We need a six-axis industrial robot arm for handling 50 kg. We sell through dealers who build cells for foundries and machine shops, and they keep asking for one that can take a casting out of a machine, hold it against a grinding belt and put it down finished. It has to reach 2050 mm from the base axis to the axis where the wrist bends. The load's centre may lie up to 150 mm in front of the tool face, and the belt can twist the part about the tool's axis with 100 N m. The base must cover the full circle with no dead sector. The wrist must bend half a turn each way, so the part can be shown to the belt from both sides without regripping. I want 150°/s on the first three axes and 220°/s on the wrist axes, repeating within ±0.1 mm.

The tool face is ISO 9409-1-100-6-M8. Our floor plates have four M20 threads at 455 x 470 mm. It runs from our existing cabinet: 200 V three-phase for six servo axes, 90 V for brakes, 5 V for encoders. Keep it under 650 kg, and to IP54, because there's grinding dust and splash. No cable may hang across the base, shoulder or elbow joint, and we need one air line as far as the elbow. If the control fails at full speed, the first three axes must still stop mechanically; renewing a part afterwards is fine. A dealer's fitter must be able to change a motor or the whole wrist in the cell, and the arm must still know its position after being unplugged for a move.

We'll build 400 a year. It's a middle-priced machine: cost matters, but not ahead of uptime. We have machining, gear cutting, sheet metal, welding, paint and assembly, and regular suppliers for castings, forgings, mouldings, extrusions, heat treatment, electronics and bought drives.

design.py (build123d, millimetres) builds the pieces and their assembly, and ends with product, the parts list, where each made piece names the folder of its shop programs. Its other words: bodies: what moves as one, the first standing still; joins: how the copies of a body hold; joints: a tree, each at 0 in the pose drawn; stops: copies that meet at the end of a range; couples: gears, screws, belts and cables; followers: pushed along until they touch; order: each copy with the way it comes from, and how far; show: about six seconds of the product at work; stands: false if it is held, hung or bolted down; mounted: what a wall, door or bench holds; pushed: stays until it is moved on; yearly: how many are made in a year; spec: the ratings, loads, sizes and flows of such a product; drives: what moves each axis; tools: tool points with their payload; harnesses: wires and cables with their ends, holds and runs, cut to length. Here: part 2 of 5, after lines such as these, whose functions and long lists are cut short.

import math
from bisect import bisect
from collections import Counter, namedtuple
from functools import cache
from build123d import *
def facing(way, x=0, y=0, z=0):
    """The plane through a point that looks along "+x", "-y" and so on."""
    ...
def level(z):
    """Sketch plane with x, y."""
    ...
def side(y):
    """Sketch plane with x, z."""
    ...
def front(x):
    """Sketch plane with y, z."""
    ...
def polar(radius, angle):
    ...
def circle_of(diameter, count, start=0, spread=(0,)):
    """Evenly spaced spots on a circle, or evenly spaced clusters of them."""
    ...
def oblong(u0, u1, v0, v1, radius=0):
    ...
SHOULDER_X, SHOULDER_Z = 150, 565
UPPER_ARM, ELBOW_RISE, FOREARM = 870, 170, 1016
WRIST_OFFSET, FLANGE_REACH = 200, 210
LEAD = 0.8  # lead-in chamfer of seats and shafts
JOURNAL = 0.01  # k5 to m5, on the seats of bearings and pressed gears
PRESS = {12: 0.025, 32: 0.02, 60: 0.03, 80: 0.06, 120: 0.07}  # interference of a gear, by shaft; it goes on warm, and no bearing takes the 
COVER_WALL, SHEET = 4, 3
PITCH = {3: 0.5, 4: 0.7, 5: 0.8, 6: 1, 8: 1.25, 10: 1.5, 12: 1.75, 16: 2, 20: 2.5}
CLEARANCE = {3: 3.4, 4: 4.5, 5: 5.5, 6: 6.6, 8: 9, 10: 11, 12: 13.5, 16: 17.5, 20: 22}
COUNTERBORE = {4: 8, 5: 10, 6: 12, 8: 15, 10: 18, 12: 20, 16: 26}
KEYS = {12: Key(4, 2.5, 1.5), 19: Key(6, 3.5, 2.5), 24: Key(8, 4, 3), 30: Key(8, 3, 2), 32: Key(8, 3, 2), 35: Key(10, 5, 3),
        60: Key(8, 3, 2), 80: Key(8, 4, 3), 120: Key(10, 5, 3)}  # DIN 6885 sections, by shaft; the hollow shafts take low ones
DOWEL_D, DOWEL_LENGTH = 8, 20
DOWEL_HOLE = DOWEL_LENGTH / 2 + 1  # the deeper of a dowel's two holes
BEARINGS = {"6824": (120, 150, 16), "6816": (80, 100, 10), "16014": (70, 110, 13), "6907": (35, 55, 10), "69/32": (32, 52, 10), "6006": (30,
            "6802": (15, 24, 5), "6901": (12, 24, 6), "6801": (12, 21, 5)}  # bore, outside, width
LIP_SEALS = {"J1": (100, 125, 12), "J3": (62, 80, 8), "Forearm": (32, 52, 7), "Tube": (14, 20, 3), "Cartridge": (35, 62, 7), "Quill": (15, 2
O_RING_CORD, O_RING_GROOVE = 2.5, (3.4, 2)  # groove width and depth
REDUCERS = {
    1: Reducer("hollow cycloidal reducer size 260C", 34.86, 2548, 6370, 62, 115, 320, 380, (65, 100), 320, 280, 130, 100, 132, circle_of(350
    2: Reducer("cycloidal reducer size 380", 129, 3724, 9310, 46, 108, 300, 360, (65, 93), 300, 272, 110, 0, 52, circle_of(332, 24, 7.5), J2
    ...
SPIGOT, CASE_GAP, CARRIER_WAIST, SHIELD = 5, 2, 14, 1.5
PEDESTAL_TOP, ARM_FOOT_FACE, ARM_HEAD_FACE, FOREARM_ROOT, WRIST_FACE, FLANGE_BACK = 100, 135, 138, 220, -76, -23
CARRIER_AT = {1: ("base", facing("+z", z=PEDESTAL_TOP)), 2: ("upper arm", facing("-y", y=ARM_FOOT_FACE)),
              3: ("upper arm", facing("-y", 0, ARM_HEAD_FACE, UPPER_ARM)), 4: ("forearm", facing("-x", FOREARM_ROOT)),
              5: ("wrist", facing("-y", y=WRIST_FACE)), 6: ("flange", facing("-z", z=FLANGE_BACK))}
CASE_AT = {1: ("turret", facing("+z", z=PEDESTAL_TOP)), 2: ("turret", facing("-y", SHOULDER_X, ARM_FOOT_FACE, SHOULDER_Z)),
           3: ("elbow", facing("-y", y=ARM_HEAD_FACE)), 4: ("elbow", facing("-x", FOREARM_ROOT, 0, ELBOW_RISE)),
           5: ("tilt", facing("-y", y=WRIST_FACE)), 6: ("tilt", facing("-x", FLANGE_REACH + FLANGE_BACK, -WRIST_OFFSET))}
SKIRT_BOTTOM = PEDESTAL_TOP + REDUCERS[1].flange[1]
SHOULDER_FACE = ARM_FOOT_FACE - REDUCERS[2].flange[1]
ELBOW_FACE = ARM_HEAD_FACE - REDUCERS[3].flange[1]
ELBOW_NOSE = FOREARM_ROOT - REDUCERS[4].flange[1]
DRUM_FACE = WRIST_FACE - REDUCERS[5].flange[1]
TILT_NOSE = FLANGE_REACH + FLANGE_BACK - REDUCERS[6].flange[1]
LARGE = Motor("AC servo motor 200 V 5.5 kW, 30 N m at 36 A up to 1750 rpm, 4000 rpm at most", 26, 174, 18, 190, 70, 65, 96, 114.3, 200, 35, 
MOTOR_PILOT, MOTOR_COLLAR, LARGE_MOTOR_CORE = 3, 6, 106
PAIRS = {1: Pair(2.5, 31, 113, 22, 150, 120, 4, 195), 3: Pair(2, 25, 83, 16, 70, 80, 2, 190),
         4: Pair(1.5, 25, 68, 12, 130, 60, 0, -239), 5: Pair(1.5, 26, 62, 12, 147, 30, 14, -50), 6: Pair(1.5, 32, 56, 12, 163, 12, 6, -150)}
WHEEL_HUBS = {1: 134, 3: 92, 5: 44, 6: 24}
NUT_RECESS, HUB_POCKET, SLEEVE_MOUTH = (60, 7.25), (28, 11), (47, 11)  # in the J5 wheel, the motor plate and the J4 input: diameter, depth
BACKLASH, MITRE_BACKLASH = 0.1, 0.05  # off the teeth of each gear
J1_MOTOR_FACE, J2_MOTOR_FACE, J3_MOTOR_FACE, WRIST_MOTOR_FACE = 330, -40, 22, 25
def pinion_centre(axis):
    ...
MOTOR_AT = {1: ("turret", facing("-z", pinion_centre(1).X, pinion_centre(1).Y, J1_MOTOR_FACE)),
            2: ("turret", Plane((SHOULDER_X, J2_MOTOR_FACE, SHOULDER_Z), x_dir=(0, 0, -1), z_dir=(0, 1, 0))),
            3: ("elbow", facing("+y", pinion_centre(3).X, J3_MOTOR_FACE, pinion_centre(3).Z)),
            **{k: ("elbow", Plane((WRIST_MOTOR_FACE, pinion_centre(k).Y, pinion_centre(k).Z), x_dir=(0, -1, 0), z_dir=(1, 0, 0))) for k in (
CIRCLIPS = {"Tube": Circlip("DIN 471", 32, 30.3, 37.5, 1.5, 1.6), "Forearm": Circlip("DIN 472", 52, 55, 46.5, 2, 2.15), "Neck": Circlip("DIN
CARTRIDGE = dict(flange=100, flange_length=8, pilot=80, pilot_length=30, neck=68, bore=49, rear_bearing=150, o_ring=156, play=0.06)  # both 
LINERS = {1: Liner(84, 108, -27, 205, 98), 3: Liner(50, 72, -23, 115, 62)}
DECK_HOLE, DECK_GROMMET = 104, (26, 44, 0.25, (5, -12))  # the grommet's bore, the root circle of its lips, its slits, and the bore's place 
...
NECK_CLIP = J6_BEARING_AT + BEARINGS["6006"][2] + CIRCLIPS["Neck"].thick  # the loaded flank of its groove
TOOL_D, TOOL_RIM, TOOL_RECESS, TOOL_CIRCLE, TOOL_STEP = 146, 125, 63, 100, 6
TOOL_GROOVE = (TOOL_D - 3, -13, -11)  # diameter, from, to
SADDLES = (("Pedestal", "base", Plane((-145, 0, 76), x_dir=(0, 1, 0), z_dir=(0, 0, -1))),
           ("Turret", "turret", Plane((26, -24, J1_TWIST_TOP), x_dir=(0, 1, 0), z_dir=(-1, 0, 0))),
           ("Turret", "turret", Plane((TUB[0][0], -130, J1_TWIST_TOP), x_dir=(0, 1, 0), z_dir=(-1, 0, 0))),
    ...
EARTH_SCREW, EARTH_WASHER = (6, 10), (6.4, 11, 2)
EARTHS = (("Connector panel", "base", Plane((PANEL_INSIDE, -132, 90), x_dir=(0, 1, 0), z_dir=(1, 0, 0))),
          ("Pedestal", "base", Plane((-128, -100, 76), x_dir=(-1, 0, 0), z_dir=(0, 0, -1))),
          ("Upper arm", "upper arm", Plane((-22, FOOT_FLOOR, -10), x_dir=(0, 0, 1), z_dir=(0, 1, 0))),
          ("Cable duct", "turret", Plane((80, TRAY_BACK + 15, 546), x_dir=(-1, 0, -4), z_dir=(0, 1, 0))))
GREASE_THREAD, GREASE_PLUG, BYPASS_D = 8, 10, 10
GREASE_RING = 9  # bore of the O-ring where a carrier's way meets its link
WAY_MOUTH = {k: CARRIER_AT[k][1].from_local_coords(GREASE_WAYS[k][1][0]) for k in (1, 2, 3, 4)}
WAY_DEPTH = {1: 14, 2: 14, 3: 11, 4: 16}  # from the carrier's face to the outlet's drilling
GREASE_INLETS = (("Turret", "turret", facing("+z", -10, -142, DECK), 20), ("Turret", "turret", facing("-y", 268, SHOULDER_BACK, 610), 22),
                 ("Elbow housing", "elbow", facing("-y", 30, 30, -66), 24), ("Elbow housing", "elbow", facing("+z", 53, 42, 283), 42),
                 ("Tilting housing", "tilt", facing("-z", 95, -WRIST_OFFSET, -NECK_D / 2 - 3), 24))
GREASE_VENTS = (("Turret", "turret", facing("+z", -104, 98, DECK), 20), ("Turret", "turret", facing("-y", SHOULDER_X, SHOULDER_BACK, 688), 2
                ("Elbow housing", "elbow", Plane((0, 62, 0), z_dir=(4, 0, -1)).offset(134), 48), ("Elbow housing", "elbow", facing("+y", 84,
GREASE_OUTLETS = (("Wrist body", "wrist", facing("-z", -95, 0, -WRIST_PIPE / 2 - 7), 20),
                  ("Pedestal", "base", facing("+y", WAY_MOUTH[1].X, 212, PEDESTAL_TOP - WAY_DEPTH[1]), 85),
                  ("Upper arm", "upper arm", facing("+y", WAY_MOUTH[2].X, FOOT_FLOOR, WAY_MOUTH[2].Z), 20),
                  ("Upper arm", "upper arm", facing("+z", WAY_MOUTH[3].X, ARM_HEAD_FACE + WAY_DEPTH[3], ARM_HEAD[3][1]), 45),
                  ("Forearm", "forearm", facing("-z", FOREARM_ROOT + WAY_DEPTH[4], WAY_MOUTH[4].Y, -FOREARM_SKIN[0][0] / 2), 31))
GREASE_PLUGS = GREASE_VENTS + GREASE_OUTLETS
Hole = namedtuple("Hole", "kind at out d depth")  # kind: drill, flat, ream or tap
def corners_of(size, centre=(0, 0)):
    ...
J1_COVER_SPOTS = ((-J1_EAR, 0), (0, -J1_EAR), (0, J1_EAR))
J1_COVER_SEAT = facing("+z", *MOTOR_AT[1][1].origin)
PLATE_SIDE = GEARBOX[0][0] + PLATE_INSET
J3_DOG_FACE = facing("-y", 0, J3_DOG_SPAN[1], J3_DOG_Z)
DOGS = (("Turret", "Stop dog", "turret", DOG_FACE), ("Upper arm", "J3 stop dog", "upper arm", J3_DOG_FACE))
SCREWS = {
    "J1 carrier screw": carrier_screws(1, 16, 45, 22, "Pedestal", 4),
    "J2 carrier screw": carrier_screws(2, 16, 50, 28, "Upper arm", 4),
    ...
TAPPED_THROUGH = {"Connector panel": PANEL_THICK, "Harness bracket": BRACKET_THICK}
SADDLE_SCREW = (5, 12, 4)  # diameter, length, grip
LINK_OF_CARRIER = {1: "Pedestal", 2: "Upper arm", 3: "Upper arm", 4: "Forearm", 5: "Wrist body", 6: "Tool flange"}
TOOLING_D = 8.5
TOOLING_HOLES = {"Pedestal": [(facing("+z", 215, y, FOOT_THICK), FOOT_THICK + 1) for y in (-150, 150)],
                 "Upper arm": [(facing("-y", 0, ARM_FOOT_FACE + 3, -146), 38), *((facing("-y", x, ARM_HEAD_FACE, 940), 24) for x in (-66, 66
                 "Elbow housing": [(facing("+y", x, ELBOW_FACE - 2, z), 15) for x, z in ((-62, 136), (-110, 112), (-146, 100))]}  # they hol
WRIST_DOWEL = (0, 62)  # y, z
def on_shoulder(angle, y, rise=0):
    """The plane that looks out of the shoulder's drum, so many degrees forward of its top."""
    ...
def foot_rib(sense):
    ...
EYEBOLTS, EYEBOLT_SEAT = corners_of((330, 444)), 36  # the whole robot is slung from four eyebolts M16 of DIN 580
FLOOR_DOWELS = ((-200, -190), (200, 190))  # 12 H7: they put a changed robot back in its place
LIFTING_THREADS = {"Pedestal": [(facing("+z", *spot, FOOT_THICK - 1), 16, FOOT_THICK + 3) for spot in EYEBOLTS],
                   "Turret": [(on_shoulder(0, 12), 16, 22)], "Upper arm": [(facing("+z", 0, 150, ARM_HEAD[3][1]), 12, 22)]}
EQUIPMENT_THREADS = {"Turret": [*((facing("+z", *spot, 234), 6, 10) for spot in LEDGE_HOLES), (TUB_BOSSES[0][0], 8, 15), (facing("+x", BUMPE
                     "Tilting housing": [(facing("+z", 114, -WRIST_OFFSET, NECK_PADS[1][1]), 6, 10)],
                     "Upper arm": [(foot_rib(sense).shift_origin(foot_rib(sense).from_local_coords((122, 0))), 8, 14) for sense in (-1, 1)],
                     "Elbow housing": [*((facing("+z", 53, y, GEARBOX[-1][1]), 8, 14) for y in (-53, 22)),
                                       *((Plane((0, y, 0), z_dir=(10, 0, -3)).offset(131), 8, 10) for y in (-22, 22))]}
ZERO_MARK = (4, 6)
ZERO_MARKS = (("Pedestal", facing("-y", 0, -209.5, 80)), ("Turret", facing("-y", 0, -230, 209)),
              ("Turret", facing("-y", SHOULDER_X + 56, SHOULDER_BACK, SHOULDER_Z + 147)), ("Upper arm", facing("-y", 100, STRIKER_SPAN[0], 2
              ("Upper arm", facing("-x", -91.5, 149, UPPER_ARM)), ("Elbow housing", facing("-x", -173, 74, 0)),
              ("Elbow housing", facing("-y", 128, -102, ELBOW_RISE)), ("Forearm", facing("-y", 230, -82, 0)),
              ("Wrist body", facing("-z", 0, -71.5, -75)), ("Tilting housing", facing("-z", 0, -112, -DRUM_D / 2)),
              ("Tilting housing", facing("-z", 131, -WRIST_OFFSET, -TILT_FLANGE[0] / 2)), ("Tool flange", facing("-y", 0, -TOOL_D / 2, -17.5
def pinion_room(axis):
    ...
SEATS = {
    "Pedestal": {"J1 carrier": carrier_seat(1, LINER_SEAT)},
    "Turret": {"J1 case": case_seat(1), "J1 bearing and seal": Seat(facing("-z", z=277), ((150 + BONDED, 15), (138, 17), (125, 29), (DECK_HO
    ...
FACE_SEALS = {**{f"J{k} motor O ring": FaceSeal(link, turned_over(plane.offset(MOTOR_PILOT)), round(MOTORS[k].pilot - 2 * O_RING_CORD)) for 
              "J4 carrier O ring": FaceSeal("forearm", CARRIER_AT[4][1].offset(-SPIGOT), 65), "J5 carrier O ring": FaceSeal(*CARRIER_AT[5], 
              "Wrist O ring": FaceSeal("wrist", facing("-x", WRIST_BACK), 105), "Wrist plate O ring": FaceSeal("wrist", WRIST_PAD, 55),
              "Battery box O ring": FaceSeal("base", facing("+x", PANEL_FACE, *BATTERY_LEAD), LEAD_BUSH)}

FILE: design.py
def holes_of(piece):
    """Every drilled, counterbored, reamed and tapped hole of a made piece."""
    found = []

    def tapped(at, out, d, depth):
        found.append(Hole("tap", at, out, d, TAPPED_THROUGH[piece] + 2 * PITCH[d] if piece in TAPPED_THROUGH else depth))

    for s in SCREWS.values():
        out = s.plane.z_dir
        for head in (s.plane.from_local_coords(spot) for spot in s.spots):
            if s.through == piece:
                found.append(Hole("drill", head, out, CLEARANCE[s.d], s.grip + 1))
                if s.sunk:
                    found.append(Hole("flat", head + out * s.sunk, out, COUNTERBORE[s.d], s.sunk))
            if s.into == piece:
                shift = Vector(-FOREARM if (s.link, piece) == ("forearm", "Wrist body") else 0, 0, 0)
                tapped(head - out * s.grip + shift, out, s.d, s.length - s.washer - s.grip + 2 * PITCH[s.d])
    for axis, name in LINK_OF_CARRIER.items():
        if name == piece:
            plane = CARRIER_AT[axis][1]
            found.append(Hole("ream", plane.from_local_coords(REDUCERS[axis].dowel), plane.z_dir, DOWEL_D, DOWEL_HOLE))
            if axis in WAY_MOUTH:
                found += [Hole("drill", WAY_MOUTH[axis], plane.z_dir, GREASE_RING - 1, WAY_DEPTH[axis] + 4),
                          Hole("flat", WAY_MOUTH[axis], plane.z_dir, GREASE_RING + 2 * O_RING_CORD, O_RING_GROOVE[1])]
    for name, x, way in (("Forearm", FOREARM_END, 1), ("Wrist body", WRIST_BACK, -1)):
        if name == piece:
            found.append(Hole("ream", Vector(x, *WRIST_DOWEL), Vector(way, 0, 0), DOWEL_D, DOWEL_LENGTH / 2 + (way < 0)))
    for name, way in (("Elbow housing", -1), ("Motor plate", 1)):
        if name == piece:
            found += [Hole("ream", Vector(GEARBOX_FACE, *spot), Vector(way, 0, 0), DOWEL_D, DOWEL_LENGTH / 2 + (way > 0)) for spot in PLATE_DOWELS]
    for table, screw in ((SADDLES, SADDLE_SCREW), (EARTHS, EARTH_SCREW)):
        for name, _, plane in table:
            if name == piece:
                tapped(plane.origin, plane.z_dir, screw[0], 10)
    for name, _, plane, depth in GREASE_INLETS + GREASE_PLUGS:
        if name == piece:
            found.append(Hole("drill", plane.origin, plane.z_dir, tap_drill(GREASE_THREAD), depth))
            tapped(plane.origin, plane.z_dir, GREASE_THREAD, GREASE_PLUG + 3)
    for plane, depth in TOOLING_HOLES.get(piece, ()):
        found.append(Hole("drill", plane.origin, plane.z_dir, TOOLING_D, depth))
    for plane, d, depth in LIFTING_THREADS.get(piece, []) + EQUIPMENT_THREADS.get(piece, []):
        tapped(plane.origin, plane.z_dir, d, depth)
    found += [Hole("ream", plane.origin, plane.z_dir, *ZERO_MARK) for name, plane in ZERO_MARKS if name == piece]
    up, forward = Vector(0, 0, 1), Vector(1, 0, 0)
    for seat, dog, _, plane in DOGS:
        if piece in (seat, dog):
            found.append(Hole("ream", plane.origin, plane.z_dir * (1 if piece == seat else -1), DOG_DOWEL[0], DOG_DOWEL[1] / 2 + (piece == dog)))
    if piece == "Tilting housing":
        found += [Hole("drill", Vector(NECK_ROOM[1], *spot), forward, BYPASS_D, 32) for spot in GREASE_BYPASS]
    if piece == "Bearing cartridge":
        s = SCREWS["Cartridge screw"]
        found += holes_at("drill", s.spots, s.grip - WRIST_BACK, 1, CLEARANCE[s.d], s.grip + 1)
    if piece == "J3 stop dog":
        (x, z, _, bore), (face, seat) = J3_DOG_EYE, J3_DOG_SPAN
        found += [Hole("drill", Vector(sense * x, face, z), J3_DOG_FACE.z_dir, bore, seat - face + 1) for sense in (-1, 1)]
    if piece == "Stop pin":
        found.append(Hole("drill", forward * STOP_PIN / 2, forward, STOP_PIVOT[0] + 0.1, STOP_PIN + 1))
    if piece == "Pedestal":
        face = STOP_PAD[1][0]
        found += [Hole("ream", Vector(face, 0, STOP_PIVOT_Z), forward, STOP_PIVOT[0], face - STOP_X + STOP_PIVOT[1] / 2), Hole("drill", Vector(face, 0, STOP_WELL_FLOOR + 5), forward, 8, 18)]  # pivot and drain
        found += [Hole("flat", Vector(*spot, FOOT_THICK + 1), up, EYEBOLT_SEAT, 2) for spot in EYEBOLTS] + [Hole("ream", Vector(*spot), -up, 12, 16) for spot in FLOOR_DOWELS]
        for x, y in ANCHORS:
            found += [Hole("drill", Vector(x, y, FOOT_THICK - 1), up, ANCHOR_HOLE, FOOT_THICK), Hole("flat", Vector(x, y, FOOT_THICK + 1), up, ANCHOR_SEAT, 2)]
    if piece == "Turret":
        tapped(Vector(BUMPER_AT), Vector(1, 0, 0), BUMPER.thread, BUMPER.stud + 4)
        tapped(Vector(*POST_AT, DUCT_SEAT), up, POST_STUD[0], 19)
    if piece == "Duct foot":
        found.append(Hole("drill", Vector(*POST_AT, DUCT_FLOOR), up, CLEARANCE[POST_STUD[0]], DUCT_FOOT_THICK + 1))
    if piece == "Stop post":
        tapped(Vector(), -up, POST_STUD[0], 19)
        tapped(up * POST_LENGTH, up, REAR_BUMPER.thread, REAR_BUMPER.stud + 4)
    if piece == "Elbow housing":
        tapped(Vector(AIR_OUTLET), up, AIR_STUD[0], AIR_STUD[1] + 3)
        found += [Hole("drill", Vector(GEAR_WEB[1], y, ELBOW_RISE + z), forward, BYPASS_D, GEAR_WEB[1] - GEAR_WEB[0] + 1) for y, z in GEAR_WEB_WAYS]
    if piece == "Connector panel":
        for spot in corners_of(BOARD_HOLES, BOARD_AT):
            tapped(Vector(PANEL_INSIDE, *spot), Vector(1, 0, 0), 3, PANEL_THICK)
    if piece == "Tool flange":
        found.append(Hole("ream", Vector(TOOL_CIRCLE / 2, 0, 0), up, 8, 10))
        for spot in circle_of(TOOL_CIRCLE, 6, 30):
            tapped(Vector(*spot), up, 8, 14)
    return found


def tap_drill(d):
    return round(d - PITCH[d] + 0.001, 1)


# ======== Sketches and features that many pieces share ========

def shrunk(corners, by):
    """An anticlockwise outline with each side moved in."""
    points, moved = [Vector(c[0], c[1]) for c in corners], []
    for k, corner in enumerate(corners):
        a, b = (points[k] - points[k - 1]).normalized(), (points[(k + 1) % len(points)] - points[k]).normalized()
        p = points[k] + Vector(-a.Y - b.Y, a.X + b.X) * (by / (1 + a.dot(b)))
        moved.append((p.X, p.Y, max(corner[2] - by * math.copysign(1, a.cross(b).Z), 3) if corner[2] else 0))
    return tuple(moved)


def outline(plane, corners, inset=0):
    """A sketch from corners (u, v) or (u, v, radius)."""
    corners = shrunk(corners, inset) if inset else corners
    points, bends = [Vector(c[0], c[1]) for c in corners], []
    for k, (p, corner) in enumerate(zip(points, corners)):
        radius = corner[2] if len(corner) > 2 else 0
        if not radius:
            bends.append((p,))
            continue
        a, b = (points[k - 1] - p).normalized(), (points[(k + 1) % len(points)] - p).normalized()
        half = math.acos(a.dot(b)) / 2
        bends.append((p + a * (radius / math.tan(half)), p + (a + b).normalized() * (radius / math.sin(half) - radius), p + b * (radius / math.tan(half))))
    edges = []
    for bend, following in zip(bends, bends[1:] + bends[:1]):
        edges += [Edge.make_three_point_arc(*bend)] if len(bend) > 1 else []
        edges.append(Edge.make_line(bend[-1], following[0]))
    return plane.location * Face(Wire(edges))


def revolved(profile, plane=Plane.XY, mode=Mode.ADD):
    """Revolves corners (diameter, height[, radius]) about the plane's normal."""
    through_axis = Plane(plane.origin, x_dir=plane.x_dir, z_dir=-plane.y_dir)
    revolve(outline(through_axis, [(d / 2, *rest) for d, *rest in profile]), Axis(plane.origin, plane.z_dir), mode=mode)


def disc(diameter, start, end, plane=Plane.XY, at=(0, 0), mode=Mode.ADD):
    """A round boss or bore along the plane's normal."""
    extrude(plane.location * Pos(*at, start) * Face(Wire.make_circle(diameter / 2)), end - start, dir=plane.z_dir, mode=mode)


def prism(corners, start, end, mode=Mode.ADD, inset=0):
    """Extrudes an outline from one sketch plane to another."""
    way = end.origin - start.origin
    extrude(outline(start, corners, inset), way.length, dir=way.normalized(), mode=mode)


def tapered(sections, edge=0):
    """A solid through (plane, corners) with straight sides, the rim of the last section rounded."""
    with BuildPart() as part:
        loft([outline(*section) for section in sections], ruled=True)
        if edge:
            last = sections[-1][0]
            fillet([e for e in part.edges() if all(abs(last.to_local_coords(e @ t).Z) < 1e-3 for t in (0, 1))], edge)
    return part.part


def drafted(corners, start, end, edge=0, draft=2):
    """A cast boss that narrows from one plane to the other."""
    return tapered(((start, corners), (end, corners, (end.origin - start.origin).length * math.tan(math.radians(draft)))), edge)


def hole_profile(hole):
    """A hole as the tools leave it: a tapped or reamed one has its drilled hole under it."""
    if hole.kind == "flat":
        return ((0, 0), (hole.d, 0), (hole.d, -hole.depth), (0, -hole.depth))
    d, depth = drilled_size(hole)
    step = ((hole.d, -hole.depth), (d, -hole.depth)) if d != hole.d else ()
    return ((0, 0), (hole.d, 0), *step, (d, -depth), (0, -depth - d / 2 * math.tan(math.radians(20))))


def drilled_size(hole):
    if hole.kind == "tap":
        return tap_drill(hole.d), hole.depth + 2 * PITCH[hole.d]
    return (hole.d - 0.2, hole.depth + 1) if hole.kind == "ream" else (hole.d, hole.depth)


def drill(holes):
    cutters = [Plane(h.at, z_dir=h.out).location * Solid.revolve(outline(Plane.XZ, [(d / 2, z) for d, z in hole_profile(h)]), 360, Axis.Z) for h in holes]
    if cutters:
        add(cutters, mode=Mode.SUBTRACT)


def machine(piece):
    """The seats, each with its lead-in, and the holes of a piece."""
    for plane, steps, fits in SEATS.get(piece, {}).values():
        profile, top = [(0, 0)], 0
        for k, (d, depth) in enumerate(steps):
            profile, top = [*profile, *(((d + 2 * LEAD, -top), (d, -top - LEAD)) if k in fits else ((d, -top),)), (d, -depth)], depth
        revolved(profile + [(0, -top)], plane, Mode.SUBTRACT)
    drill(holes_of(piece))


def seal_path(name, outward=0):
    """The middle line of a face O-ring, in its own plane."""
    if name == "Wrist plate O ring":
        return outline(Plane.XY, WRIST_WINDOW, -4.7 - outward).outer_wire()
    return Wire.make_circle((FACE_SEALS[name].bore + O_RING_CORD) / 2 + outward)


def seal_groove(name):
    (width, depth), plane = O_RING_GROOVE, FACE_SEALS[name].plane
    extrude(plane.location * Face(seal_path(name, width / 2), [seal_path(name, -width / 2)]), depth, dir=-plane.z_dir, mode=Mode.SUBTRACT)


def groove(floor, start, end):
    revolved(oblong(floor, floor + 20, start, end), mode=Mode.SUBTRACT)


def hexagon(across_flats, start, end, mode=Mode.ADD):
    prism(circle_of(across_flats / math.cos(math.radians(30)), 6), level(start), level(end), mode)


def holes_at(kind, spots, z, way, d, depth):
    return [Hole(kind, Vector(*spot, z), Vector(0, 0, way), d, depth) for spot in spots]


def flat_piece(name, corners, start, end):
    with BuildPart() as part:
        prism(corners, start, end)
        machine(name)
    return part.part


# ======== Base ========
# A casting is its skin less its room. "stock" is what the foundry leaves on the faces that are machined.

def stock_pad(diameter, plane, stock, inside=0):
    """Stock under a round flange, on a face that stays as cast elsewhere."""
    if stock:
        revolved(((inside, 0), (diameter + 4, 0), (diameter + 2, stock), (inside, stock)), plane)


def pedestal_skin(stock=0):
    with BuildPart() as part:
        add(drafted(PEDESTAL_PLAN, level(-stock), level(FOOT_THICK), 4, 1.5))
        revolved((*PEDESTAL_DRUM, *(((290, PEDESTAL_TOP + stock),) if stock else ()), (0, PEDESTAL_TOP + stock)))
        fillet(part.edges(Select.NEW), 4)
        add(drafted(oblong(PEDESTAL_REAR - 30, BOX_FRONT, -BOX_HALF, BOX_HALF, 14), level(10), level(BOX_TOP), 6, 1.5))
        add(drafted(oblong(BOX_FRONT - 20, -110, 4 - BOX_HALF, BOX_HALF - 4, 14), level(10), level(86), 6))
        add(tapered(((level(-stock), STOP_PAD), (level(STOP_PAD_TOP + stock), STOP_PAD, 3))))
        for x, y in ANCHORS:
            ray = Plane((0, 0, 20), x_dir=(x, y, 0), z_dir=(0, 0, 1))
            add(tapered(((ray, oblong(190, 296, -11, 11, 6)), (ray.offset(58), oblong(190, 214, -8, 8, 5)))))
        add(drafted(OUTLET_RIB, level(2), level(PEDESTAL_TOP - 4), 3, 1.5))
        prism(oblong(-200, 200, -20, 200), front(PEDESTAL_REAR), front(PEDESTAL_REAR - 40), Mode.SUBTRACT)
    return part.part


def pedestal_room(stock=0):
    half = BOX_HALF - BOX_WALL - 8
    with BuildPart() as part:
        revolved(PEDESTAL_ROOM)
        disc(LINERS[1].hole, 60, PEDESTAL_TOP + 10)
        prism(oblong(PEDESTAL_REAR + 16, -100, -half, half, 10), level(-10), level(74))
        prism(oblong(PEDESTAL_REAR + 16, BOX_FRONT - BOX_WALL - 3, -half, half, 10), level(60), level(BOX_TOP - BOX_WALL))
        prism(PANEL_WINDOW, front(PEDESTAL_REAR - 10), front(PEDESTAL_REAR + 30))
        prism(STOP_WELL, level(STOP_WELL_FLOOR), level(STOP_PAD_TOP + 10))
    return part.part


def casting(name, skin, room):
    with BuildPart() as part:
        add(skin())
        add(room(), mode=Mode.SUBTRACT)
        machine(name)
    return part.part


def make_pedestal():
    return casting("Pedestal", pedestal_skin, pedestal_room)


def make_connector_panel():
    with BuildPart() as part:
        prism(PANEL, front(PANEL_FACE), front(PANEL_INSIDE))
        with BuildSketch(front(PANEL_FACE)):
            for socket in SOCKETS.values():
                with Locations(socket.at):
                    RectangleRounded(socket.length - 28, 35, 2)
            for spot, d in ((BATTERY_LEAD, LEAD_BUSH), (AIR_INLET, AIR_INLET_THREAD)):
                with Locations(spot):
                    Circle(d / 2 + 0.3)
        extrude(amount=PANEL_THICK, mode=Mode.SUBTRACT)
        machine("Connector panel")
    return part.part


def make_panel_gasket():
    """Closed-cell foam, drawn free; the panel squeezes it by a third."""
    with BuildPart() as part:
        prism(PANEL, front(PEDESTAL_REAR - FOAM), front(PEDESTAL_REAR))
        prism(PANEL_WINDOW, front(PEDESTAL_REAR - FOAM), front(PEDESTAL_REAR), Mode.SUBTRACT)
        drill([h._replace(kind="flat", d=PANEL_SPACER[1]) for h in holes_of("Connector panel") if h.kind == "drill"])
    return part.part


def stop_slot():
    """Length and width: the leaning pin meets the top edge of the slot's end."""
    swing, rise = math.radians(STOP_SWING), STOP_PAD_TOP + STOP_THICK - STOP_PIVOT_Z
    return round(2 * rise * math.tan(swing) + STOP_PIN / math.cos(swing), 1), STOP_PIN + 0.5


def make_stop_bracket():
    """The dog rocks the stop pin over to the end of this slot, so that it is caught only beyond half a turn each way."""
    with BuildPart() as part:
        prism(STOP_PLAN, level(STOP_PAD_TOP), level(STOP_PAD_TOP + STOP_THICK))
        with BuildSketch(level(STOP_PAD_TOP)):
            with Locations((STOP_X, 0)):
                SlotOverall(*stop_slot(), rotation=90)
        extrude(amount=STOP_THICK, mode=Mode.SUBTRACT)
        machine("Stop bracket")
    return part.part


STOP_PIN_PROFILE = tuple((d, z - STOP_PIVOT_Z) for d, z in ((0, STOP_PIN_FOOT), (STOP_PIN - 2, STOP_PIN_FOOT), (STOP_PIN, STOP_PIN_FOOT + 1),
                                                            (STOP_PIN, STOP_PIN_TOP - 1), (STOP_PIN - 2, STOP_PIN_TOP), (0, STOP_PIN_TOP)))


def round_piece(profile):
    with BuildPart() as part:
        revolved(profile)
    return part.part


def make_stop_pin():
    with BuildPart() as part:
        revolved(STOP_PIN_PROFILE, Plane.XY.rotated((0, 0, 90)))
        machine("Stop pin")
    return part.part


def make_stop_dog():
    return flat_piece("Stop dog", DOG, *map(front, DOG_X))


# ======== Turret ========

SHOULDER_AXIS = facing("+y", SHOULDER_X, 0, SHOULDER_Z)


def motor_pad(motor, margin=2):
    half = motor.square / 2 + margin
    return oblong(-half, half, -half, half, 28)


def upright_cove():
    """The arm's moment pulls at the upright's heel. The cove spreads it into the deck, from the bumper's pad round to the cable opening."""
    heel, toe, top = facing("+x", UPRIGHT[0][0] + COVE_HEEL, SHOULDER_FACE - 4 - COVE_HEEL, DECK), COVE_HEEL + COVE + 1, COVE + 1
    section = outline(heel, ((0, -COVE), (toe, -COVE), (toe, 0), (COVE_HEEL, 0, COVE), (COVE_HEEL, top), (0, top)))
    with BuildPart() as part:
        extrude(section, BUMPER_AT[0] - 30 - heel.origin.X, dir=(1, 0, 0))
        revolve(section, Axis(heel.origin, (0, 0, 1)), 180)
        disc(DECK_HOLE + 4, DECK - COVE, DECK + top, mode=Mode.SUBTRACT)
    return part.part

def turret_skin(stock=0):
    boss = facing("+z", J1_COVER_SEAT.origin.X, J1_COVER_SEAT.origin.Y)
    bottom, top = SKIRT_BOTTOM, J1_MOTOR_FACE + stock
    with BuildPart() as part:
        revolved(((0, bottom), (SKIRT[0][0] + 2, bottom), *SKIRT))
        prism(UPRIGHT, side(SHOULDER_BACK + 2), side(SHOULDER_FACE - 4))
        fillet([e for e in part.edges(Select.NEW) if e.center().Z > SKIRT[3][1] + 6], 3)
        add(upright_cove())
        stock_pad(REDUCERS[1].rim, facing("-z", z=bottom), stock)
        start, sweep, under = SKIRT_PAD
        revolve(outline(Plane.XZ.rotated((0, 0, start)), ((204, under, 3), (226, under, 3), (227, 205), (202, 205))), Axis.Z, sweep)
        plan = oblong(-J1_BOSS_HALF, J1_BOSS_HALF, -J1_BOSS_HALF, J1_BOSS_HALF, 20)
        add(tapered(((boss.offset(bottom), plan, -3), (boss.offset(top), plan))))
        for spot in J1_COVER_SPOTS:
            revolved(((0, bottom), (36, bottom), (30, top), (0, top)), facing("+z", *boss.from_local_coords((spot[0] * 0.96, spot[1] * 0.96))))
        prism(DOG_LEDGE, level(DOG_SEAT - 10), level(J1_MOTOR_FACE - 1))
        prism(DOG_NOTCH, level(bottom - 10), level(DOG_SEAT - DOG_RECESS_DEPTH), Mode.SUBTRACT)
        for spot in DUCT_FOOT_SPOTS:
            revolved(((0, 225), (52, 225), (44, DUCT_SEAT + stock), (0, DUCT_SEAT + stock)), facing("+z", *spot))
        revolved(((0, SHOULDER_BACK), (SHOULDER_D, SHOULDER_BACK, 12), (SHOULDER_D, SHOULDER_FACE + stock), (0, SHOULDER_FACE + stock)), SHOULDER_AXIS)
        disc(SHOULDER_SCALLOP[1], SHOULDER_Z - SHOULDER_D / 2, SHOULDER_Z + SHOULDER_D / 2, at=SHOULDER_SCALLOP[0], mode=Mode.SUBTRACT)
        prism(oblong(-16, 20, -10, 10, 4), SADDLES[1][2], SADDLES[1][2].offset(-20))
        prism(TUB, side(0), side(TUB_END + 2))
        prism(TUB, side(TUB_END + 18), side(TUB_END - stock), inset=-TUB_FLANGE)
        prism(TUB_FOOT, level(300), level(360))
        disc(SHOULDER_BOSS[1], -10, 0, on_shoulder(SHOULDER_BOSS[0], 16, SHOULDER_BOSS[2]))
        add(drafted(BUMPER_PAD, front(BUMPER_AT[0] - 34), front(BUMPER_AT[0]), 3))
        add(drafted(BUMPER_SHELF, front(BUMPER_AT[0] - 54), front(BUMPER_AT[0] - 18), 4))
        for face, d in TUB_BOSSES:
            revolved(((0, -6), (d + 12, -6), (d, 0, 2), (0, 0)), face)
    return part.part


def turret_room(stock=0):
    boss = facing("+z", J1_COVER_SEAT.origin.X, J1_COVER_SEAT.origin.Y)
    y, z, d = TUB_HOLE
    with BuildPart() as tub:
        prism(TUB, side(J2_MOTOR_FACE + 4), side(TUB_END + 18), inset=TUB_WALL)
        prism(J2_COVER_RIM, side(TUB_END + 20), side(TUB_END - 12), inset=COVER_WALL + 1)
        prism(TUB_SUMP, side(J2_MOTOR_FACE), side(0))
        prism(motor_pad(LARGE), MOTOR_AT[2][1].offset(-stock), MOTOR_AT[2][1].offset(10), Mode.SUBTRACT)
    with BuildPart() as part:
        revolved(TURRET_ROOM)
        revolved(((0, J1_POCKET[1]), (J1_POCKET[0], J1_POCKET[1], 8), (J1_POCKET[0], J1_POCKET[2], 8), (LARGE_MOTOR_CORE, J1_POCKET[2]), (LARGE_MOTOR_CORE, 345), (0, 345)), boss)
        prism(DOG_NOTCH, level(SKIRT_BOTTOM), level(J1_POCKET[2]), Mode.SUBTRACT, -TUB_WALL)
        revolved(((0, -60), (LARGE_MOTOR_CORE, -60), (LARGE_MOTOR_CORE, SHOULDER_ROOM[1]), (*SHOULDER_ROOM, 8), (SHOULDER_ROOM[0], 28), (REDUCERS[2].pilot - 6, 28),
                  (REDUCERS[2].pilot - 6, 55), (0, 55)), SHOULDER_AXIS)
        for spot in DUCT_FOOT_SPOTS:
            disc(36, 282, DECK, at=spot, mode=Mode.SUBTRACT)
        add(tub.part)
        disc(d, 36, 60, front(0), (y, z))
    return part.part


def make_turret():
    with BuildPart() as part:
        add(casting("Turret", turret_skin, turret_room))
        prism(DOG_RECESS, level(DOG_SEAT - DOG_RECESS_DEPTH), level(DOG_SEAT), Mode.SUBTRACT)
    return part.part


def j1_cover_sections(inset, past):
    plane = facing("+z", J1_COVER_SEAT.origin.X, J1_COVER_SEAT.origin.Y)
    drops = (past, inset / 2, inset / 2, inset)
    return [(plane.offset(z - drop), corners, inset * more or -drop / 20) for (z, corners), drop, more in zip(J1_COVER, drops, J1_COVER_WALLS)]


def j1_cover_skin(stock=0):
    with BuildPart() as part:
        add(tapered(j1_cover_sections(0, stock), 10))
        for u, v in J1_COVER_SPOTS:
            ear = Plane(J1_COVER_SEAT.origin, x_dir=(u, v, 0), z_dir=(0, 0, 1))
            add(drafted(oblong(80, J1_EAR + 10, -13, 13, 9), ear.offset(-stock), ear.offset(SCREWS["J1 cover screw"].grip)))
    return part.part


def j1_cover_room(stock=0):
    wall = facing("+x", *J1_COVER_SEAT.origin)
    with BuildPart() as part:
        add(tapered(j1_cover_sections(COVER_WALL, 10), 6))
        prism(J1_COVER_NOTCH, wall.offset(110), wall.offset(145))
    return part.part


def make_j1_motor_cover():
    return casting("J1 motor cover", j1_cover_skin, j1_cover_room)


def j2_cover_skin(stock=0):
    width, thick = J2_COVER_FLANGE
    with BuildPart() as part:
        add(tapered(((side(TUB_END - 2), J2_COVER_RIM), (side(J2_COVER_WAIST[0]), J2_COVER_WAIST[1]), (side(J2_COVER_TIP + 20), J2_COVER_END), (side(J2_COVER_TIP), J2_COVER_END, 0.6)), 10))
        add(drafted(shrunk(J2_COVER_RIM, -width - stock / 10), side(TUB_END + stock), side(TUB_END - thick)))
    return part.part


def j2_cover_room(stock=0):
    return tapered(((side(TUB_END + 6), J2_COVER_RIM, COVER_WALL - 0.5), (side(J2_COVER_WAIST[0]), J2_COVER_WAIST[1], COVER_WALL + 0.5),
                    (side(J2_COVER_TIP + 20), J2_COVER_END, COVER_WALL), (side(J2_COVER_TIP + COVER_WALL), J2_COVER_END, COVER_WALL + 0.5)), 6)


def make_j2_motor_cover():
    return casting("J2 motor cover", j2_cover_skin, j2_cover_room)


def make_duct_foot():
    return flat_piece("Duct foot", DUCT_FOOT, level(DUCT_SEAT), level(DUCT_FLOOR))


def make_stop_post():
    with BuildPart() as part:
        hexagon(POST_FLATS, 0, POST_LENGTH)
        machine("Stop post")
    return part.part


DUCT_SECTION = oblong(DUCT_LEG[0], DUCT_LEG[1], DUCT_FLOOR + 2, DUCT_LEG[2], 14)


def duct_skin(stock=0):
    with BuildPart() as part:
        add(tapered(((side(TRAY_FACE + stock), TRAY, -stock / 20), (side(TRAY_BACK), TRAY, 1)), 6))
        revolved(((0, HUB_END + HUB_GAP - stock), (HUB_D, HUB_END + HUB_GAP - stock), (HUB_D + 2, TRAY_FACE + stock), (0, TRAY_FACE + stock)), SHOULDER_AXIS)
        prism(DUCT_SECTION, side(TRAY_BACK + 10), side(DUCT_MOUTH))
        prism(DUCT_LUGS, level(DUCT_FLOOR - stock), level(DUCT_FLOOR + DUCT_LUG_THICK))
        add([drafted(step, side(TRAY_BACK + 4), side(tip)) for step, tip in DUCT_TONGUES])
    return part.part


def duct_room(stock=0):
    with BuildPart() as part:
        prism(TRAY, side(TRAY_BACK + DUCT_WALL), side(TRAY_FACE + 10), inset=TRAY_RIM)
        prism(DUCT_SECTION, side(TRAY_FACE + 10), side(DUCT_MOUTH - 10), inset=DUCT_WALL)
        for spot in DUCT_EYE[1]:
            disc(DUCT_EYE[0], HUB_END - 10, TRAY_FACE + 10, SHOULDER_AXIS, spot)
        disc(24, -12, 0, SADDLES[4][2], mode=Mode.SUBTRACT)
        disc(18, -12, 0, EARTHS[3][2], mode=Mode.SUBTRACT)
    return part.part


def make_cable_duct():
    return casting("Cable duct", duct_skin, duct_room)


def lid_skin(stock=0):
    return tapered(((side(TRAY_FACE - stock), TRAY, -stock / 10), (side(TRAY_FACE + 8), TRAY, 0.5), (side(LID_TOP), LID_CROWN)))


def lid_room(stock=0):
    with BuildPart() as part:
        add(tapered(((side(TRAY_FACE - 8), TRAY, 6), (side(TRAY_FACE + 4), TRAY, 7), (side(LID_TOP - 5), LID_CROWN, 3))))
        for spot in LID_SPOTS:
            disc(19, -40, 10, side(TRAY_FACE), spot, Mode.SUBTRACT)
    return part.part


def make_duct_lid():
    return casting("Duct lid", lid_skin, lid_room)


# ======== Upper arm ========

def arm_row(z):
    """The arm's sizes at a height, on curves through the rows that never overshoot them."""
    rates = [[(v - u) / (b[0] - a[0]) for u, v in zip(a, b)] for a, b in zip(ARM_ROWS, ARM_ROWS[1:])]
    slopes = [[1] + [0] * 6, *([2 * p * q / (p + q) if p * q > 0 else 0 for p, q in zip(a, b)] for a, b in zip(rates, rates[1:])), rates[-1]]
    k = min(bisect([row[0] for row in ARM_ROWS], z), len(rates)) - 1
    h = ARM_ROWS[k + 1][0] - ARM_ROWS[k][0]
    t = (z - ARM_ROWS[k][0]) / h
    return [(1 + 2 * t) * (1 - t) ** 2 * a + t * (1 - t) ** 2 * h * p + t * t * (3 - 2 * t) * b + t * t * (t - 1) * h * q
            for a, b, p, q in zip(ARM_ROWS[k], ARM_ROWS[k + 1], slopes[k], slopes[k + 1])][1:]


def arm_section(z, wall=0):
    """A box with a shoulder on each flank; the inner and outer faces lean from the parting at x = 0."""
    y_in, w_in, y_mid, w_mid, y_out, w_out = arm_row(z)
    lean, blend = math.tan(math.radians(1.5)), ARM_CORNER - wall / 2
    half = [(w_in - wall, y_in + wall + lean * w_in, blend), (w_mid - wall, y_mid - wall, 7), (w_out + 1 - wall, y_mid + 16 - wall, 7), (w_out - wall, y_out - wall - lean * w_out, blend)]
    corners = [(0, y_in + wall, 0), *half, (0, y_out - wall, 0), *((-x, y, r) for x, y, r in reversed(half))]
    points, edges = [Vector(x, y, z) for x, y, _ in corners], []
    for k, (p, corner) in enumerate(zip(points, corners)):
        following = (k + 1) % len(points)
        back, on = (points[k - 1] - p).normalized(), (points[following] - p).normalized()
        edges += [Edge.make_bezier(p + back * corner[2], p, p + on * corner[2])] if corner[2] else []
        edges.append(Edge.make_line(p + on * corner[2], points[following] - on * corners[following][2]))
    return Face(Wire(edges))


def arm_sections(start, end, wall=0, count=21):
    return [arm_section(start + (end - start) * k / (count - 1), wall) for k in range(count)]


ARM_AXIS = facing("+y")


def lug_reliefs(wall=0):
    relief = tapered([(side(y), LUG_RELIEF, -wall) for y in (ELBOW_FACE, ELBOW_LUG_TIP + 4 + wall)], 5 + wall)
    return [relief, relief.mirror(Plane.YZ)]


def arm_skin(stock=0):
    with BuildPart() as recess:
        revolved(((0, FOOT_FLOOR), (FOOT_RECESS, FOOT_FLOOR, 4), (FOOT_RECESS + 2, 236), (FOOT_RECESS - 22, 290), (0, 290)), ARM_AXIS)
        prism(oblong(-NECK_HALF, NECK_HALF, 140, NECK_OUT, 12), level(0), level(150), Mode.SUBTRACT)
    with BuildPart() as blend:
        revolved(((0, FOOT_FLOOR - 5), (HUB_D + 34, FOOT_FLOOR - 5), (HUB_D + 34, NECK_OUT - 0.5), (HUB_D, NECK_OUT - 0.5, HUB_BLEND), (HUB_D, HUB_END - 8), (0, HUB_END - 8)), ARM_AXIS)
        prism(NECK_BLEND, side(FOOT_FLOOR - 5), side(HUB_END), Mode.INTERSECT)
    with BuildPart() as part:
        loft(arm_sections(0, ARM_ROWS[-1][0]))
        revolve(arm_section(0).split(Plane.YZ), Axis.Y, 180)
        prism(FOOT_INNER_CUT, front(-200), front(200), Mode.SUBTRACT)
        prism(FOOT_OUTER_CUT, front(-200), front(200), Mode.SUBTRACT)
        add(recess.part, mode=Mode.SUBTRACT)
        disc(FOOT_POCKET, 60, ARM_FOOT_FACE + 3, ARM_AXIS, mode=Mode.SUBTRACT)
        disc(REDUCERS[2].carrier, ARM_FOOT_FACE - stock, FOOT_FLOOR - 10, ARM_AXIS)
        revolved(((0, FOOT_FLOOR - 5), (HUB_D + 6, FOOT_FLOOR - 5), (HUB_D, HUB_END + stock), (0, HUB_END + stock)), ARM_AXIS)
        add(blend.part)
        prism(ARM_HEAD, side(ARM_HEAD_FACE), side(ARM_HEAD_OUT))
        prism(ARM_HEAD_COVER, side(ARM_HEAD_OUT - 2), side(ARM_HEAD_OUT + stock), inset=0.5)
        stock_pad(REDUCERS[3].carrier, CARRIER_AT[3][1], stock)
        prism(ARM_HATCH, side(262), side(ARM_HATCH_FACE + stock))
        prism(STRIKER, *map(side, STRIKER_SPAN))
        prism(J3_DOG_PAD, side(J3_DOG_SPAN[1] - stock), side(ARM_HEAD_FACE + 10))
        add(lug_reliefs(), mode=Mode.SUBTRACT)
        for sense in (-1, 1):
            prism(FOOT_RIB, foot_rib(sense), foot_rib(sense).offset(FOOT_FLOOR - FOOT_RIB_TOP - 2))
    return part.part


def arm_window(cover, rim):
    return [(x, z, max(radius, WINDOW_CORNER)) for x, z, radius in shrunk(cover, rim)]


def arm_room(stock=0):
    with BuildPart() as part:
        loft(arm_sections(ARM_ROOM_FROM, ARM_ROWS[-1][0] - 30, ARM_WALL, 16))
        prism(ARM_PASSAGE, level(0), level(ARM_ROOM_FROM + 20))
        prism(PASSAGE_MOUTH, side(ARM_PASSAGE[0][1] + 15), side(ARM_PASSAGE[2][1] - 15))
        disc(HUB_BORE, FOOT_FLOOR, HUB_END + 12, ARM_AXIS)
        prism(arm_window(ARM_HATCH, ARM_HATCH_RIM + 1), side(250), side(ARM_HATCH_FACE + 12))
        prism(oblong(-52, 52, ARM_HEAD_FLOOR + 2, 217, 10), level(750), level(830))
        prism(arm_window(ARM_HEAD_COVER, ARM_HEAD_WALL), side(ARM_HEAD_FLOOR), side(ARM_HEAD_OUT + 12))
        disc(142, ARM_HEAD_FLOOR, ARM_HEAD_OUT + 12, facing("+y", z=UPPER_ARM))
        disc(LINERS[3].hole, ARM_HEAD_FACE - 12, ARM_HEAD_FLOOR + 5, facing("+y", z=UPPER_ARM))
        prism(J3_DOG_PAD, side(J3_DOG_SPAN[1]), side(ARM_HEAD_FACE + 14), Mode.SUBTRACT)
        add(lug_reliefs(ARM_WALL), mode=Mode.SUBTRACT)
        revolved(((0, 0), (34, 0), (40, -100), (0, -100)), SADDLES[5][2], Mode.SUBTRACT)
    return part.part


def make_upper_arm():
    return casting("Upper arm", arm_skin, arm_room)


def make_j3_stop_dog():
    x, z, outside, _ = J3_DOG_EYE
    with BuildPart() as part:
        with BuildSketch(side(J3_DOG_SPAN[1])) as plan:
            add(outline(Plane.XY, J3_DOG_BAR))
            with Locations((-x, z), (x, z)):
                Circle(outside / 2)
            fillet([v for v in plan.vertices() if abs(v.X) < x and abs(math.dist((abs(v.X), v.Y), (x, z)) - outside / 2) < 1e-3], 4)
        extrude(amount=J3_DOG_SPAN[1] - J3_DOG_SPAN[0])
        machine("J3 stop dog")
    return part.part


def make_arm_hatch():
    return flat_piece("Arm hatch", ARM_HATCH, side(ARM_HATCH_FACE), side(ARM_HATCH_FACE + SHEET))


def make_arm_head_cover():
    return flat_piece("Arm head cover", ARM_HEAD_COVER, side(ARM_HEAD_OUT), side(ARM_HEAD_OUT + SHEET))


# ======== Elbow ========

FOREARM_LINE = facing("+x", z=ELBOW_RISE)
J3_MOTOR_AXIS = facing("+y", pinion_centre(3).X, 0, pinion_centre(3).Z)


def elbow_cheek():
    """The load of the forearm passes through it from the nose into the barrel."""
    gap, floor, blend = HOOD_CLEARANCE
    with BuildPart() as part:
        prism(ELBOW_CHEEK, side(-50), side(ELBOW_FACE))
        prism(ELBOW_CHEEK_SECTION, front(-50), front(ELBOW_NOSE), Mode.INTERSECT)
        clear = [(y, z - 100 * (z == GEARBOX[0][1]), r) for y, z, r in GEARBOX]
        add(tapered(((front(HOOD_END), clear, -gap), (front(floor), clear, -gap)), blend), mode=Mode.SUBTRACT)
    return part.part


def elbow_lug():
    """The J3 stop. Its two flanks flare into the barrel."""
    def widened(by):
        return [(*polar(math.hypot(x, z), math.degrees(math.atan2(z, x) + way * by / math.hypot(x, z))), r) for (x, z, r), way in zip(ELBOW_LUG, (-1, -1, 0, 1, 1))]
    blend = ELBOW_LUG_BLEND
    flare = [(side(ELBOW_FACE + blend - down - 0.2), widened(blend - out)) for out, down in (polar(blend, angle) for angle in (84, 56, 28, 0))]
    with BuildPart() as part:
        add(tapered([(side(y), corners) for y, corners in ELBOW_LUG_FOOT]))
        loft([outline(*section) for section in flare])
        prism(ELBOW_LUG, flare[-1][0], side(ELBOW_LUG_TIP))
    return part.part


def elbow_skin(stock=0):
    with BuildPart() as part:
        prism(GEARBOX, front(GEARBOX_FACE - stock), front(GEARBOX_FRONT))
        add(tapered(((front(GEARBOX_FRONT), oblong(-146, 95, 59, 281, 24)), (front(GEARBOX_SHOULDER[0]), GEARBOX_SHOULDER[1]))))
        revolved(((0, GEARBOX_FRONT - 10), (NOSE_D - 10, GEARBOX_FRONT - 10), (NOSE_D + 4, 95, 60), (NOSE_D, ELBOW_NOSE + stock), (0, ELBOW_NOSE + stock)), FOREARM_LINE)
        revolved((*BARREL, (BARREL[-1][0], ELBOW_FACE), (0, ELBOW_FACE)), ARM_AXIS)
        stock_pad(REDUCERS[3].rim, ARM_AXIS.offset(ELBOW_FACE), stock)
        add(drafted(shrunk(J3_BOSS, -stock / 10), J3_MOTOR_AXIS.offset(J3_MOTOR_FACE - stock), J3_MOTOR_AXIS.offset(J3_BOSS_TOP), 10))
        add(elbow_cheek())
        add(elbow_lug())
        for spot in ELBOW_BUMPS:
            revolved(ELBOW_BUMP, facing("+x", 0, *spot))
        prism(ELBOW_FIN, side(84), side(ELBOW_FACE - 2))
        prism(ELBOW_TAB, *map(side, ELBOW_TAB_SPAN))
        revolve(outline(Plane.XY.rotated((0, -ELBOW_APRON_ARC[0], 0)), ELBOW_APRON), Axis.Y, ELBOW_APRON_ARC[1])
        for vent in GREASE_VENTS[2:]:
            disc(22, -20, 0, vent[2])
    return part.part


def elbow_room(stock=0):
    (wide, deep, narrow, deeper), nose, eye = J3_POCKET, REDUCERS[4].pilot - 6, BEARINGS["16014"][1] - 6
    with BuildPart() as part:
        revolved(((0, 30), (GEAR_ROOM, 30), (GEAR_ROOM, GEARBOX_FRONT), (nose, GEARBOX_FRONT + 10, 10), (nose, GEAR_WEB[0], 5), (eye, GEAR_WEB[0]), (eye, GEAR_WEB[1]), (nose, GEAR_WEB[1], 5),
                  (nose, 160), (0, 160)), FOREARM_LINE)
        for axis in (4, 5, 6):
            disc(pinion_room(axis), 5, GEAR_ROOM_END - WRIST_MOTOR_FACE, MOTOR_AT[axis][1])
        revolved(((0, 18), (LIP_SEALS["J3"][1] - 6, 18), (LIP_SEALS["J3"][1] - 6, J3_ROOM[1]), (*J3_ROOM, 3), (J3_ROOM[0], 79), (REDUCERS[3].pilot - 6, 79), (REDUCERS[3].pilot - 6, 115), (0, 115)), ARM_AXIS)
        revolved(((0, 10), (wide, 10), (wide, deep), (narrow, deep), (narrow, deeper, 3), (0, deeper)), J3_MOTOR_AXIS)
    return part.part


def make_elbow_housing():
    return casting("Elbow housing", elbow_skin, elbow_room)


MOTOR_PLATE, HOOD_MOUTH = shrunk(GEARBOX, PLATE_INSET), shrunk(GEARBOX, PLATE_INSET - 0.25)


def make_motor_plate():
    return flat_piece("Motor plate", MOTOR_PLATE, front(WRIST_MOTOR_FACE), front(GEARBOX_FACE))


def make_harness_bracket():
    return flat_piece("Harness bracket", BRACKET, front(BRACKET_FACE), front(BRACKET_FACE + BRACKET_THICK))


def hood_skin(stock=0):
    return tapered(((front(GEARBOX_FACE + stock), GEARBOX, -stock / 10), (front(WRIST_MOTOR_FACE - 4), GEARBOX, 0.4), (front(HOOD_END), HOOD_TAIL)), 8)


def hood_room(stock=0):
    with BuildPart() as part:
        add(tapered(((front(GEARBOX_FACE + 8), HOOD_MOUTH, 1.3), (front(WRIST_MOTOR_FACE - 3), HOOD_MOUTH, 1.3), (front(HOOD_END + COVER_WALL - 0.5), HOOD_TAIL, COVER_WALL - 0.5)), 4))
        prism(HOOD_SLOT, side(-130), side(-156))
    return part.part


def make_elbow_hood():
    with BuildPart() as part:
        add(casting("Elbow hood", hood_skin, hood_room))
        prism(HOOD_MOUTH, front(GEARBOX_FACE), front(GEARBOX_FACE - HOOD_REGISTER), Mode.SUBTRACT)
    return part.part


def make_hood_side_plate():
    return flat_piece("Hood side plate", HOOD_SIDE_PLATE, side(PLATE_SIDE), side(PLATE_SIDE - SHEET))


# ======== Forearm and wrist ========

ALONG_X = facing("+x")
J6_AXIS = facing("+x", y=-WRIST_OFFSET)
FOREARM_CLIP = FOREARM_ROOT + SEATS["Forearm"]["J4 carrier and bearing"].steps[1][1] - BEARINGS["69/32"][2]


def forearm_skin(stock=0):
    root, tip = FOREARM_ROOT - stock, FOREARM_END + stock
    with BuildPart() as rib:
        prism(FOREARM_RIB, side(-20), side(20))
        prism(((-17, 38, 0), (17, 38, 0), (9, 73, 5), (-9, 73, 5)), front(670), front(840), Mode.INTERSECT)
    with BuildPart() as part:
        revolved(((0, root), (FOREARM_SKIN[0][0], root), *FOREARM_SKIN, (FOREARM_SKIN[-1][0], tip), (0, tip)), ALONG_X.rotated((45, 0, 0)))
        add([rib.part.rotate(Axis.X, 90 * k) for k in range(4)])
        fillet([e for e in part.edges(Select.NEW) if e.center().X < FOREARM_END - TIP_FLANGE - 1], 2)
        stock_pad(153, SCREWS["J4 carrier screw"].plane, stock / 2, 128)
    return part.part


def forearm_room(stock=0):
    start, end = FOREARM_ROOT - 12, FOREARM_END + 12
    with BuildPart() as part:
        revolved(((0, start), (FOREARM_ROOM[0][0], start), *FOREARM_ROOM, (FOREARM_ROOM[-1][0], end), (0, end)), ALONG_X)
    return part.part


def make_forearm():
    with BuildPart() as part:
        add(casting("Forearm", forearm_skin, forearm_room))
        disc(CIRCLIPS["Forearm"].groove, FOREARM_CLIP - CIRCLIPS["Forearm"].slot, FOREARM_CLIP, ALONG_X, mode=Mode.SUBTRACT)
        with BuildLine(mode=Mode.PRIVATE) as path:
            CenterArc((0, 0), sum(TIP_SEAT) / 2, 45 - TIP_SPREAD, 2 * TIP_SPREAD)
        with BuildSketch(SCREWS["Wrist screw"].plane):
            with PolarLocations(0, 4):
                SlotArc(path.wire(), TIP_SEAT[1])
        extrude(amount=TIP_FLANGE - TIP_GRIP, mode=Mode.SUBTRACT)
    return part.part

def wrist_bend(diameter):
    revolve(facing("+x", -WRIST_BEND_R).location * Face(Wire.make_circle(diameter / 2)), Axis((-WRIST_BEND_R, -WRIST_BEND_R, 0), (0, 0, -1)), 80)


def wrist_skin(stock=0):
    back, face = WRIST_BACK - stock, stock - WRIST_FACE
    with BuildPart() as part:
        revolved(((0, back), (WRIST_COLLAR[0][0], back), *WRIST_COLLAR, (WRIST_PIPE, -WRIST_BEND_R), (0, -WRIST_BEND_R)), ALONG_X)
        wrist_bend(WRIST_PIPE)
        revolved((*WRIST_FLARE, (WRIST_FLARE[-1][0], face), (0, face)), facing("-y"))
        fillet(part.edges(Select.NEW), 12)
        add(drafted(shrunk(WRIST_PLATE, -3), WRIST_PAD.offset(-28), WRIST_PAD.offset(stock), draft=4))
        revolved(((0, -13), (26, -13), (20, 0), (0, 0)), GREASE_OUTLETS[0][2])
        fillet(part.edges(Select.NEW), 3)
        add(tapered(((level(WRIST_FLAT_TOP - 22), WRIST_FLAT, -5), (level(WRIST_FLAT_TOP), WRIST_FLAT))))
    return part.part


def wrist_room(stock=0):
    inside = WRIST_PIPE - 2 * WRIST_WALL
    with BuildPart() as part:
        revolved(((0, WRIST_BACK - 12), (CARTRIDGE["pilot"] - 6, WRIST_BACK - 12), (CARTRIDGE["pilot"] - 6, -130), (inside, -120, 8), (inside, -WRIST_BEND_R), (0, -WRIST_BEND_R)), ALONG_X)
        wrist_bend(inside)
        prism(oblong(-62, 80, -80, 80), side(-47), side(-90), Mode.SUBTRACT)
        disc(REDUCERS[5].spigot - 4, 30, 12 - WRIST_FACE, facing("-y"))
        for spot in WRIST_PLATE_SPOTS[:2]:  # bosses keep these holes out of the grease
            disc(13, -16, 0, WRIST_PAD, spot, Mode.SUBTRACT)
    return part.part


def make_wrist_body():
    with BuildPart() as part:
        add(casting("Wrist body", wrist_skin, wrist_room))
        prism(WRIST_WINDOW, WRIST_PAD, WRIST_PAD.offset(-WRIST_WINDOW_DEPTH), Mode.SUBTRACT)
        for name in ("Wrist O ring", "J5 carrier O ring", "Wrist plate O ring"):
            seal_groove(name)
    return part.part


def make_wrist_plate():
    return flat_piece("Wrist plate", WRIST_PLATE, WRIST_PAD, WRIST_PAD.offset(SHEET))


def tilt_skin(stock=0):
    rim, thick = TILT_FLANGE
    with BuildPart() as part:
        revolved(((0, DRUM_END - 3), (DRUM_D, DRUM_END, 12), (DRUM_D, DRUM_FACE + stock), (0, DRUM_FACE + stock)), ARM_AXIS)
        revolved(((0, NECK_TOP - 1), (56, NECK_TOP, 24), (NECK_D, 34, 50), (NECK_D, TILT_NOSE - thick, 1.5), (rim, TILT_NOSE - thick, 3), (rim, TILT_NOSE + stock), (0, TILT_NOSE + stock)), J6_AXIS)
        fillet(part.edges(Select.NEW), 8)
        revolved(((0, -12), (26, -12), (20, 0), (0, 0)), GREASE_INLETS[4][2])
        add([drafted(plan, level(40), level(top), 2.5, 4) for plan, top in NECK_PADS])
    return part.part


def tilt_room(stock=0):
    mouth = REDUCERS[5].pilot - 6
    with BuildPart() as part:
        revolved(((0, DRUM_ROOM[1]), (*DRUM_ROOM, 4), (DRUM_ROOM[0], DRUM_FACE - 22), (mouth, DRUM_FACE - 18), (mouth, DRUM_FACE + 12), (0, DRUM_FACE + 12)), ARM_AXIS)
        revolved(((0, NECK_ROOM[1]), (*NECK_ROOM, 6), (NECK_ROOM[0], TILT_NOSE + 12), (0, TILT_NOSE + 12)), J6_AXIS)
        revolve(outline(Plane.XY.rotated((0, 65, 0)), DRUM_POCKET), Axis.Y, 230)
        revolved(MITRE_ROOM, ARM_AXIS)
        revolved(((0, 0), (49, 0, 8), (49, NECK_ROOM[1] + 5), (0, NECK_ROOM[1] + 5)), J6_AXIS)
    return part.part


def make_tilting_housing():
    with BuildPart() as part:
        add(casting("Tilting housing", tilt_skin, tilt_room))
        disc(CIRCLIPS["Neck"].groove, NECK_CLIP - CIRCLIPS["Neck"].slot, NECK_CLIP, J6_AXIS, mode=Mode.SUBTRACT)
    return part.part


TOOL_FLANGE_PROFILE = ((0, FLANGE_BACK + SPIGOT + 1), (REDUCERS[6].spigot, FLANGE_BACK + SPIGOT + 1), (REDUCERS[6].spigot, FLANGE_BACK + LEAD), (REDUCERS[6].spigot + 2 * LEAD, FLANGE_BACK),
                       (TOOL_D - 2, FLANGE_BACK), (TOOL_D, FLANGE_BACK + 1), (TOOL_D, -TOOL_STEP - 2), (TOOL_D - 4, -TOOL_STEP), (TOOL_RIM, -TOOL_STEP), (TOOL_RIM, -LEAD),
                       (TOOL_RIM - 2 * LEAD, 0), (TOOL_RECESS + 2 * LEAD, 0), (TOOL_RECESS, -LEAD), (TOOL_RECESS, -TOOL_STEP), (0, -TOOL_STEP))


def make_tool_flange():
    with BuildPart() as part:
        revolved(TOOL_FLANGE_PROFILE)
        groove(*TOOL_GROOVE)
        machine("Tool flange")
    return part.part


# ======== Gears, shafts and pipes ========

def tooth_half_angle(module, teeth, radius, thinning):
    """Half the angle that an involute tooth of 20 degrees spans at a radius, in degrees."""
    pressure, pitch = math.radians(20), module * teeth / 2
    roll = math.acos(min(pitch * math.cos(pressure) / radius, 1))
    return math.degrees((math.pi / 2 - thinning / module) / teeth + math.tan(pressure) - pressure - math.tan(roll) + roll)


def spur_outline(module, teeth, z, thinning=BACKLASH, addendum=1):
    pitch = module * teeth / 2
    root, tip = pitch - 1.25 * module, pitch + addendum * module
    foot = max(pitch * math.cos(math.radians(20)), root)
    radii = (foot, (foot + tip) / 2, tip)
    edges = []
    for k in range(teeth):
        def at(radius, flank, tooth=k):
            return Vector(*polar(radius, 360 * tooth / teeth + flank * tooth_half_angle(module, teeth, radius, thinning)), z)
        edges += [Edge.make_line(at(root, -1), at(foot, -1))] if foot > root else []
        edges += [Edge.make_three_point_arc(*(at(r, -1) for r in radii)), Edge.make_line(at(tip, -1), at(tip, 1)), Edge.make_three_point_arc(*(at(r, 1) for r in radii[::-1]))]
        edges += [Edge.make_line(at(foot, 1), at(root, 1))] if foot > root else []
        edges.append(Edge.make_line(at(root, 1), at(root, -1, k + 1)))
    return Face(Wire(edges))


def keyway_reach(shaft):
    return shaft / 2 + KEYS[shaft].proud + 0.2


def keyway(shaft, start, end):
    half = KEYS[shaft].width / 2
    prism(oblong(0, keyway_reach(shaft), -half, half), level(start), level(end), Mode.SUBTRACT)


def key(shaft, middle, length, mode=Mode.ADD):
    """A round-ended parallel key on the +x side of a shaft, or its seat."""
    size = KEYS[shaft]
    with BuildSketch(front(shaft / 2 - size.sunk), mode=Mode.PRIVATE) as plan:
        with Locations((0, middle)):
            SlotOverall(length, size.width, rotation=90)
    extrude(plan.sketch, size.sunk + size.proud, dir=(1, 0, 0), mode=mode)


def bored(outside, bore):
    """A gear blank: its outside from bottom to top, and a bore with a lead-in at both ends."""
    bottom, top = outside[0][1], outside[-1][1]
    return (*outside, (bore + 1, top), (bore, top - 0.5), (bore, bottom + 0.5), (bore + 1, bottom))


def tight_on(shaft):
    return round(shaft + JOURNAL - PRESS[shaft], 3)


def wheel_profile(axis):
    pair, hub = PAIRS[axis], WHEEL_HUBS.get(axis)
    rim = tuple((pair.module * (pair.wheel + 2), z) for z in (0, pair.width))
    if axis == 5:
        return bored(((hub, -pair.hub), (hub, 0), *rim, (NUT_RECESS[0], pair.width), (NUT_RECESS[0], pair.width - NUT_RECESS[1])), pair.bore)
    return bored((*rim, *(((hub, pair.width), (hub, pair.width + pair.hub)) if hub else ())), tight_on(pair.bore))


def pinion_teeth(axis):
    """Where the teeth lie, from the motor's flange."""
    pair = PAIRS[axis]
    end = round(MOTOR_AT[axis][1].to_local_coords(CASE_AT[min(axis, 4)][1].offset(pair.start).origin).Z, 3)
    end += axis > 3  # a wrist pinion overlaps its wheel on both sides
    return end - pair.width - 2, end
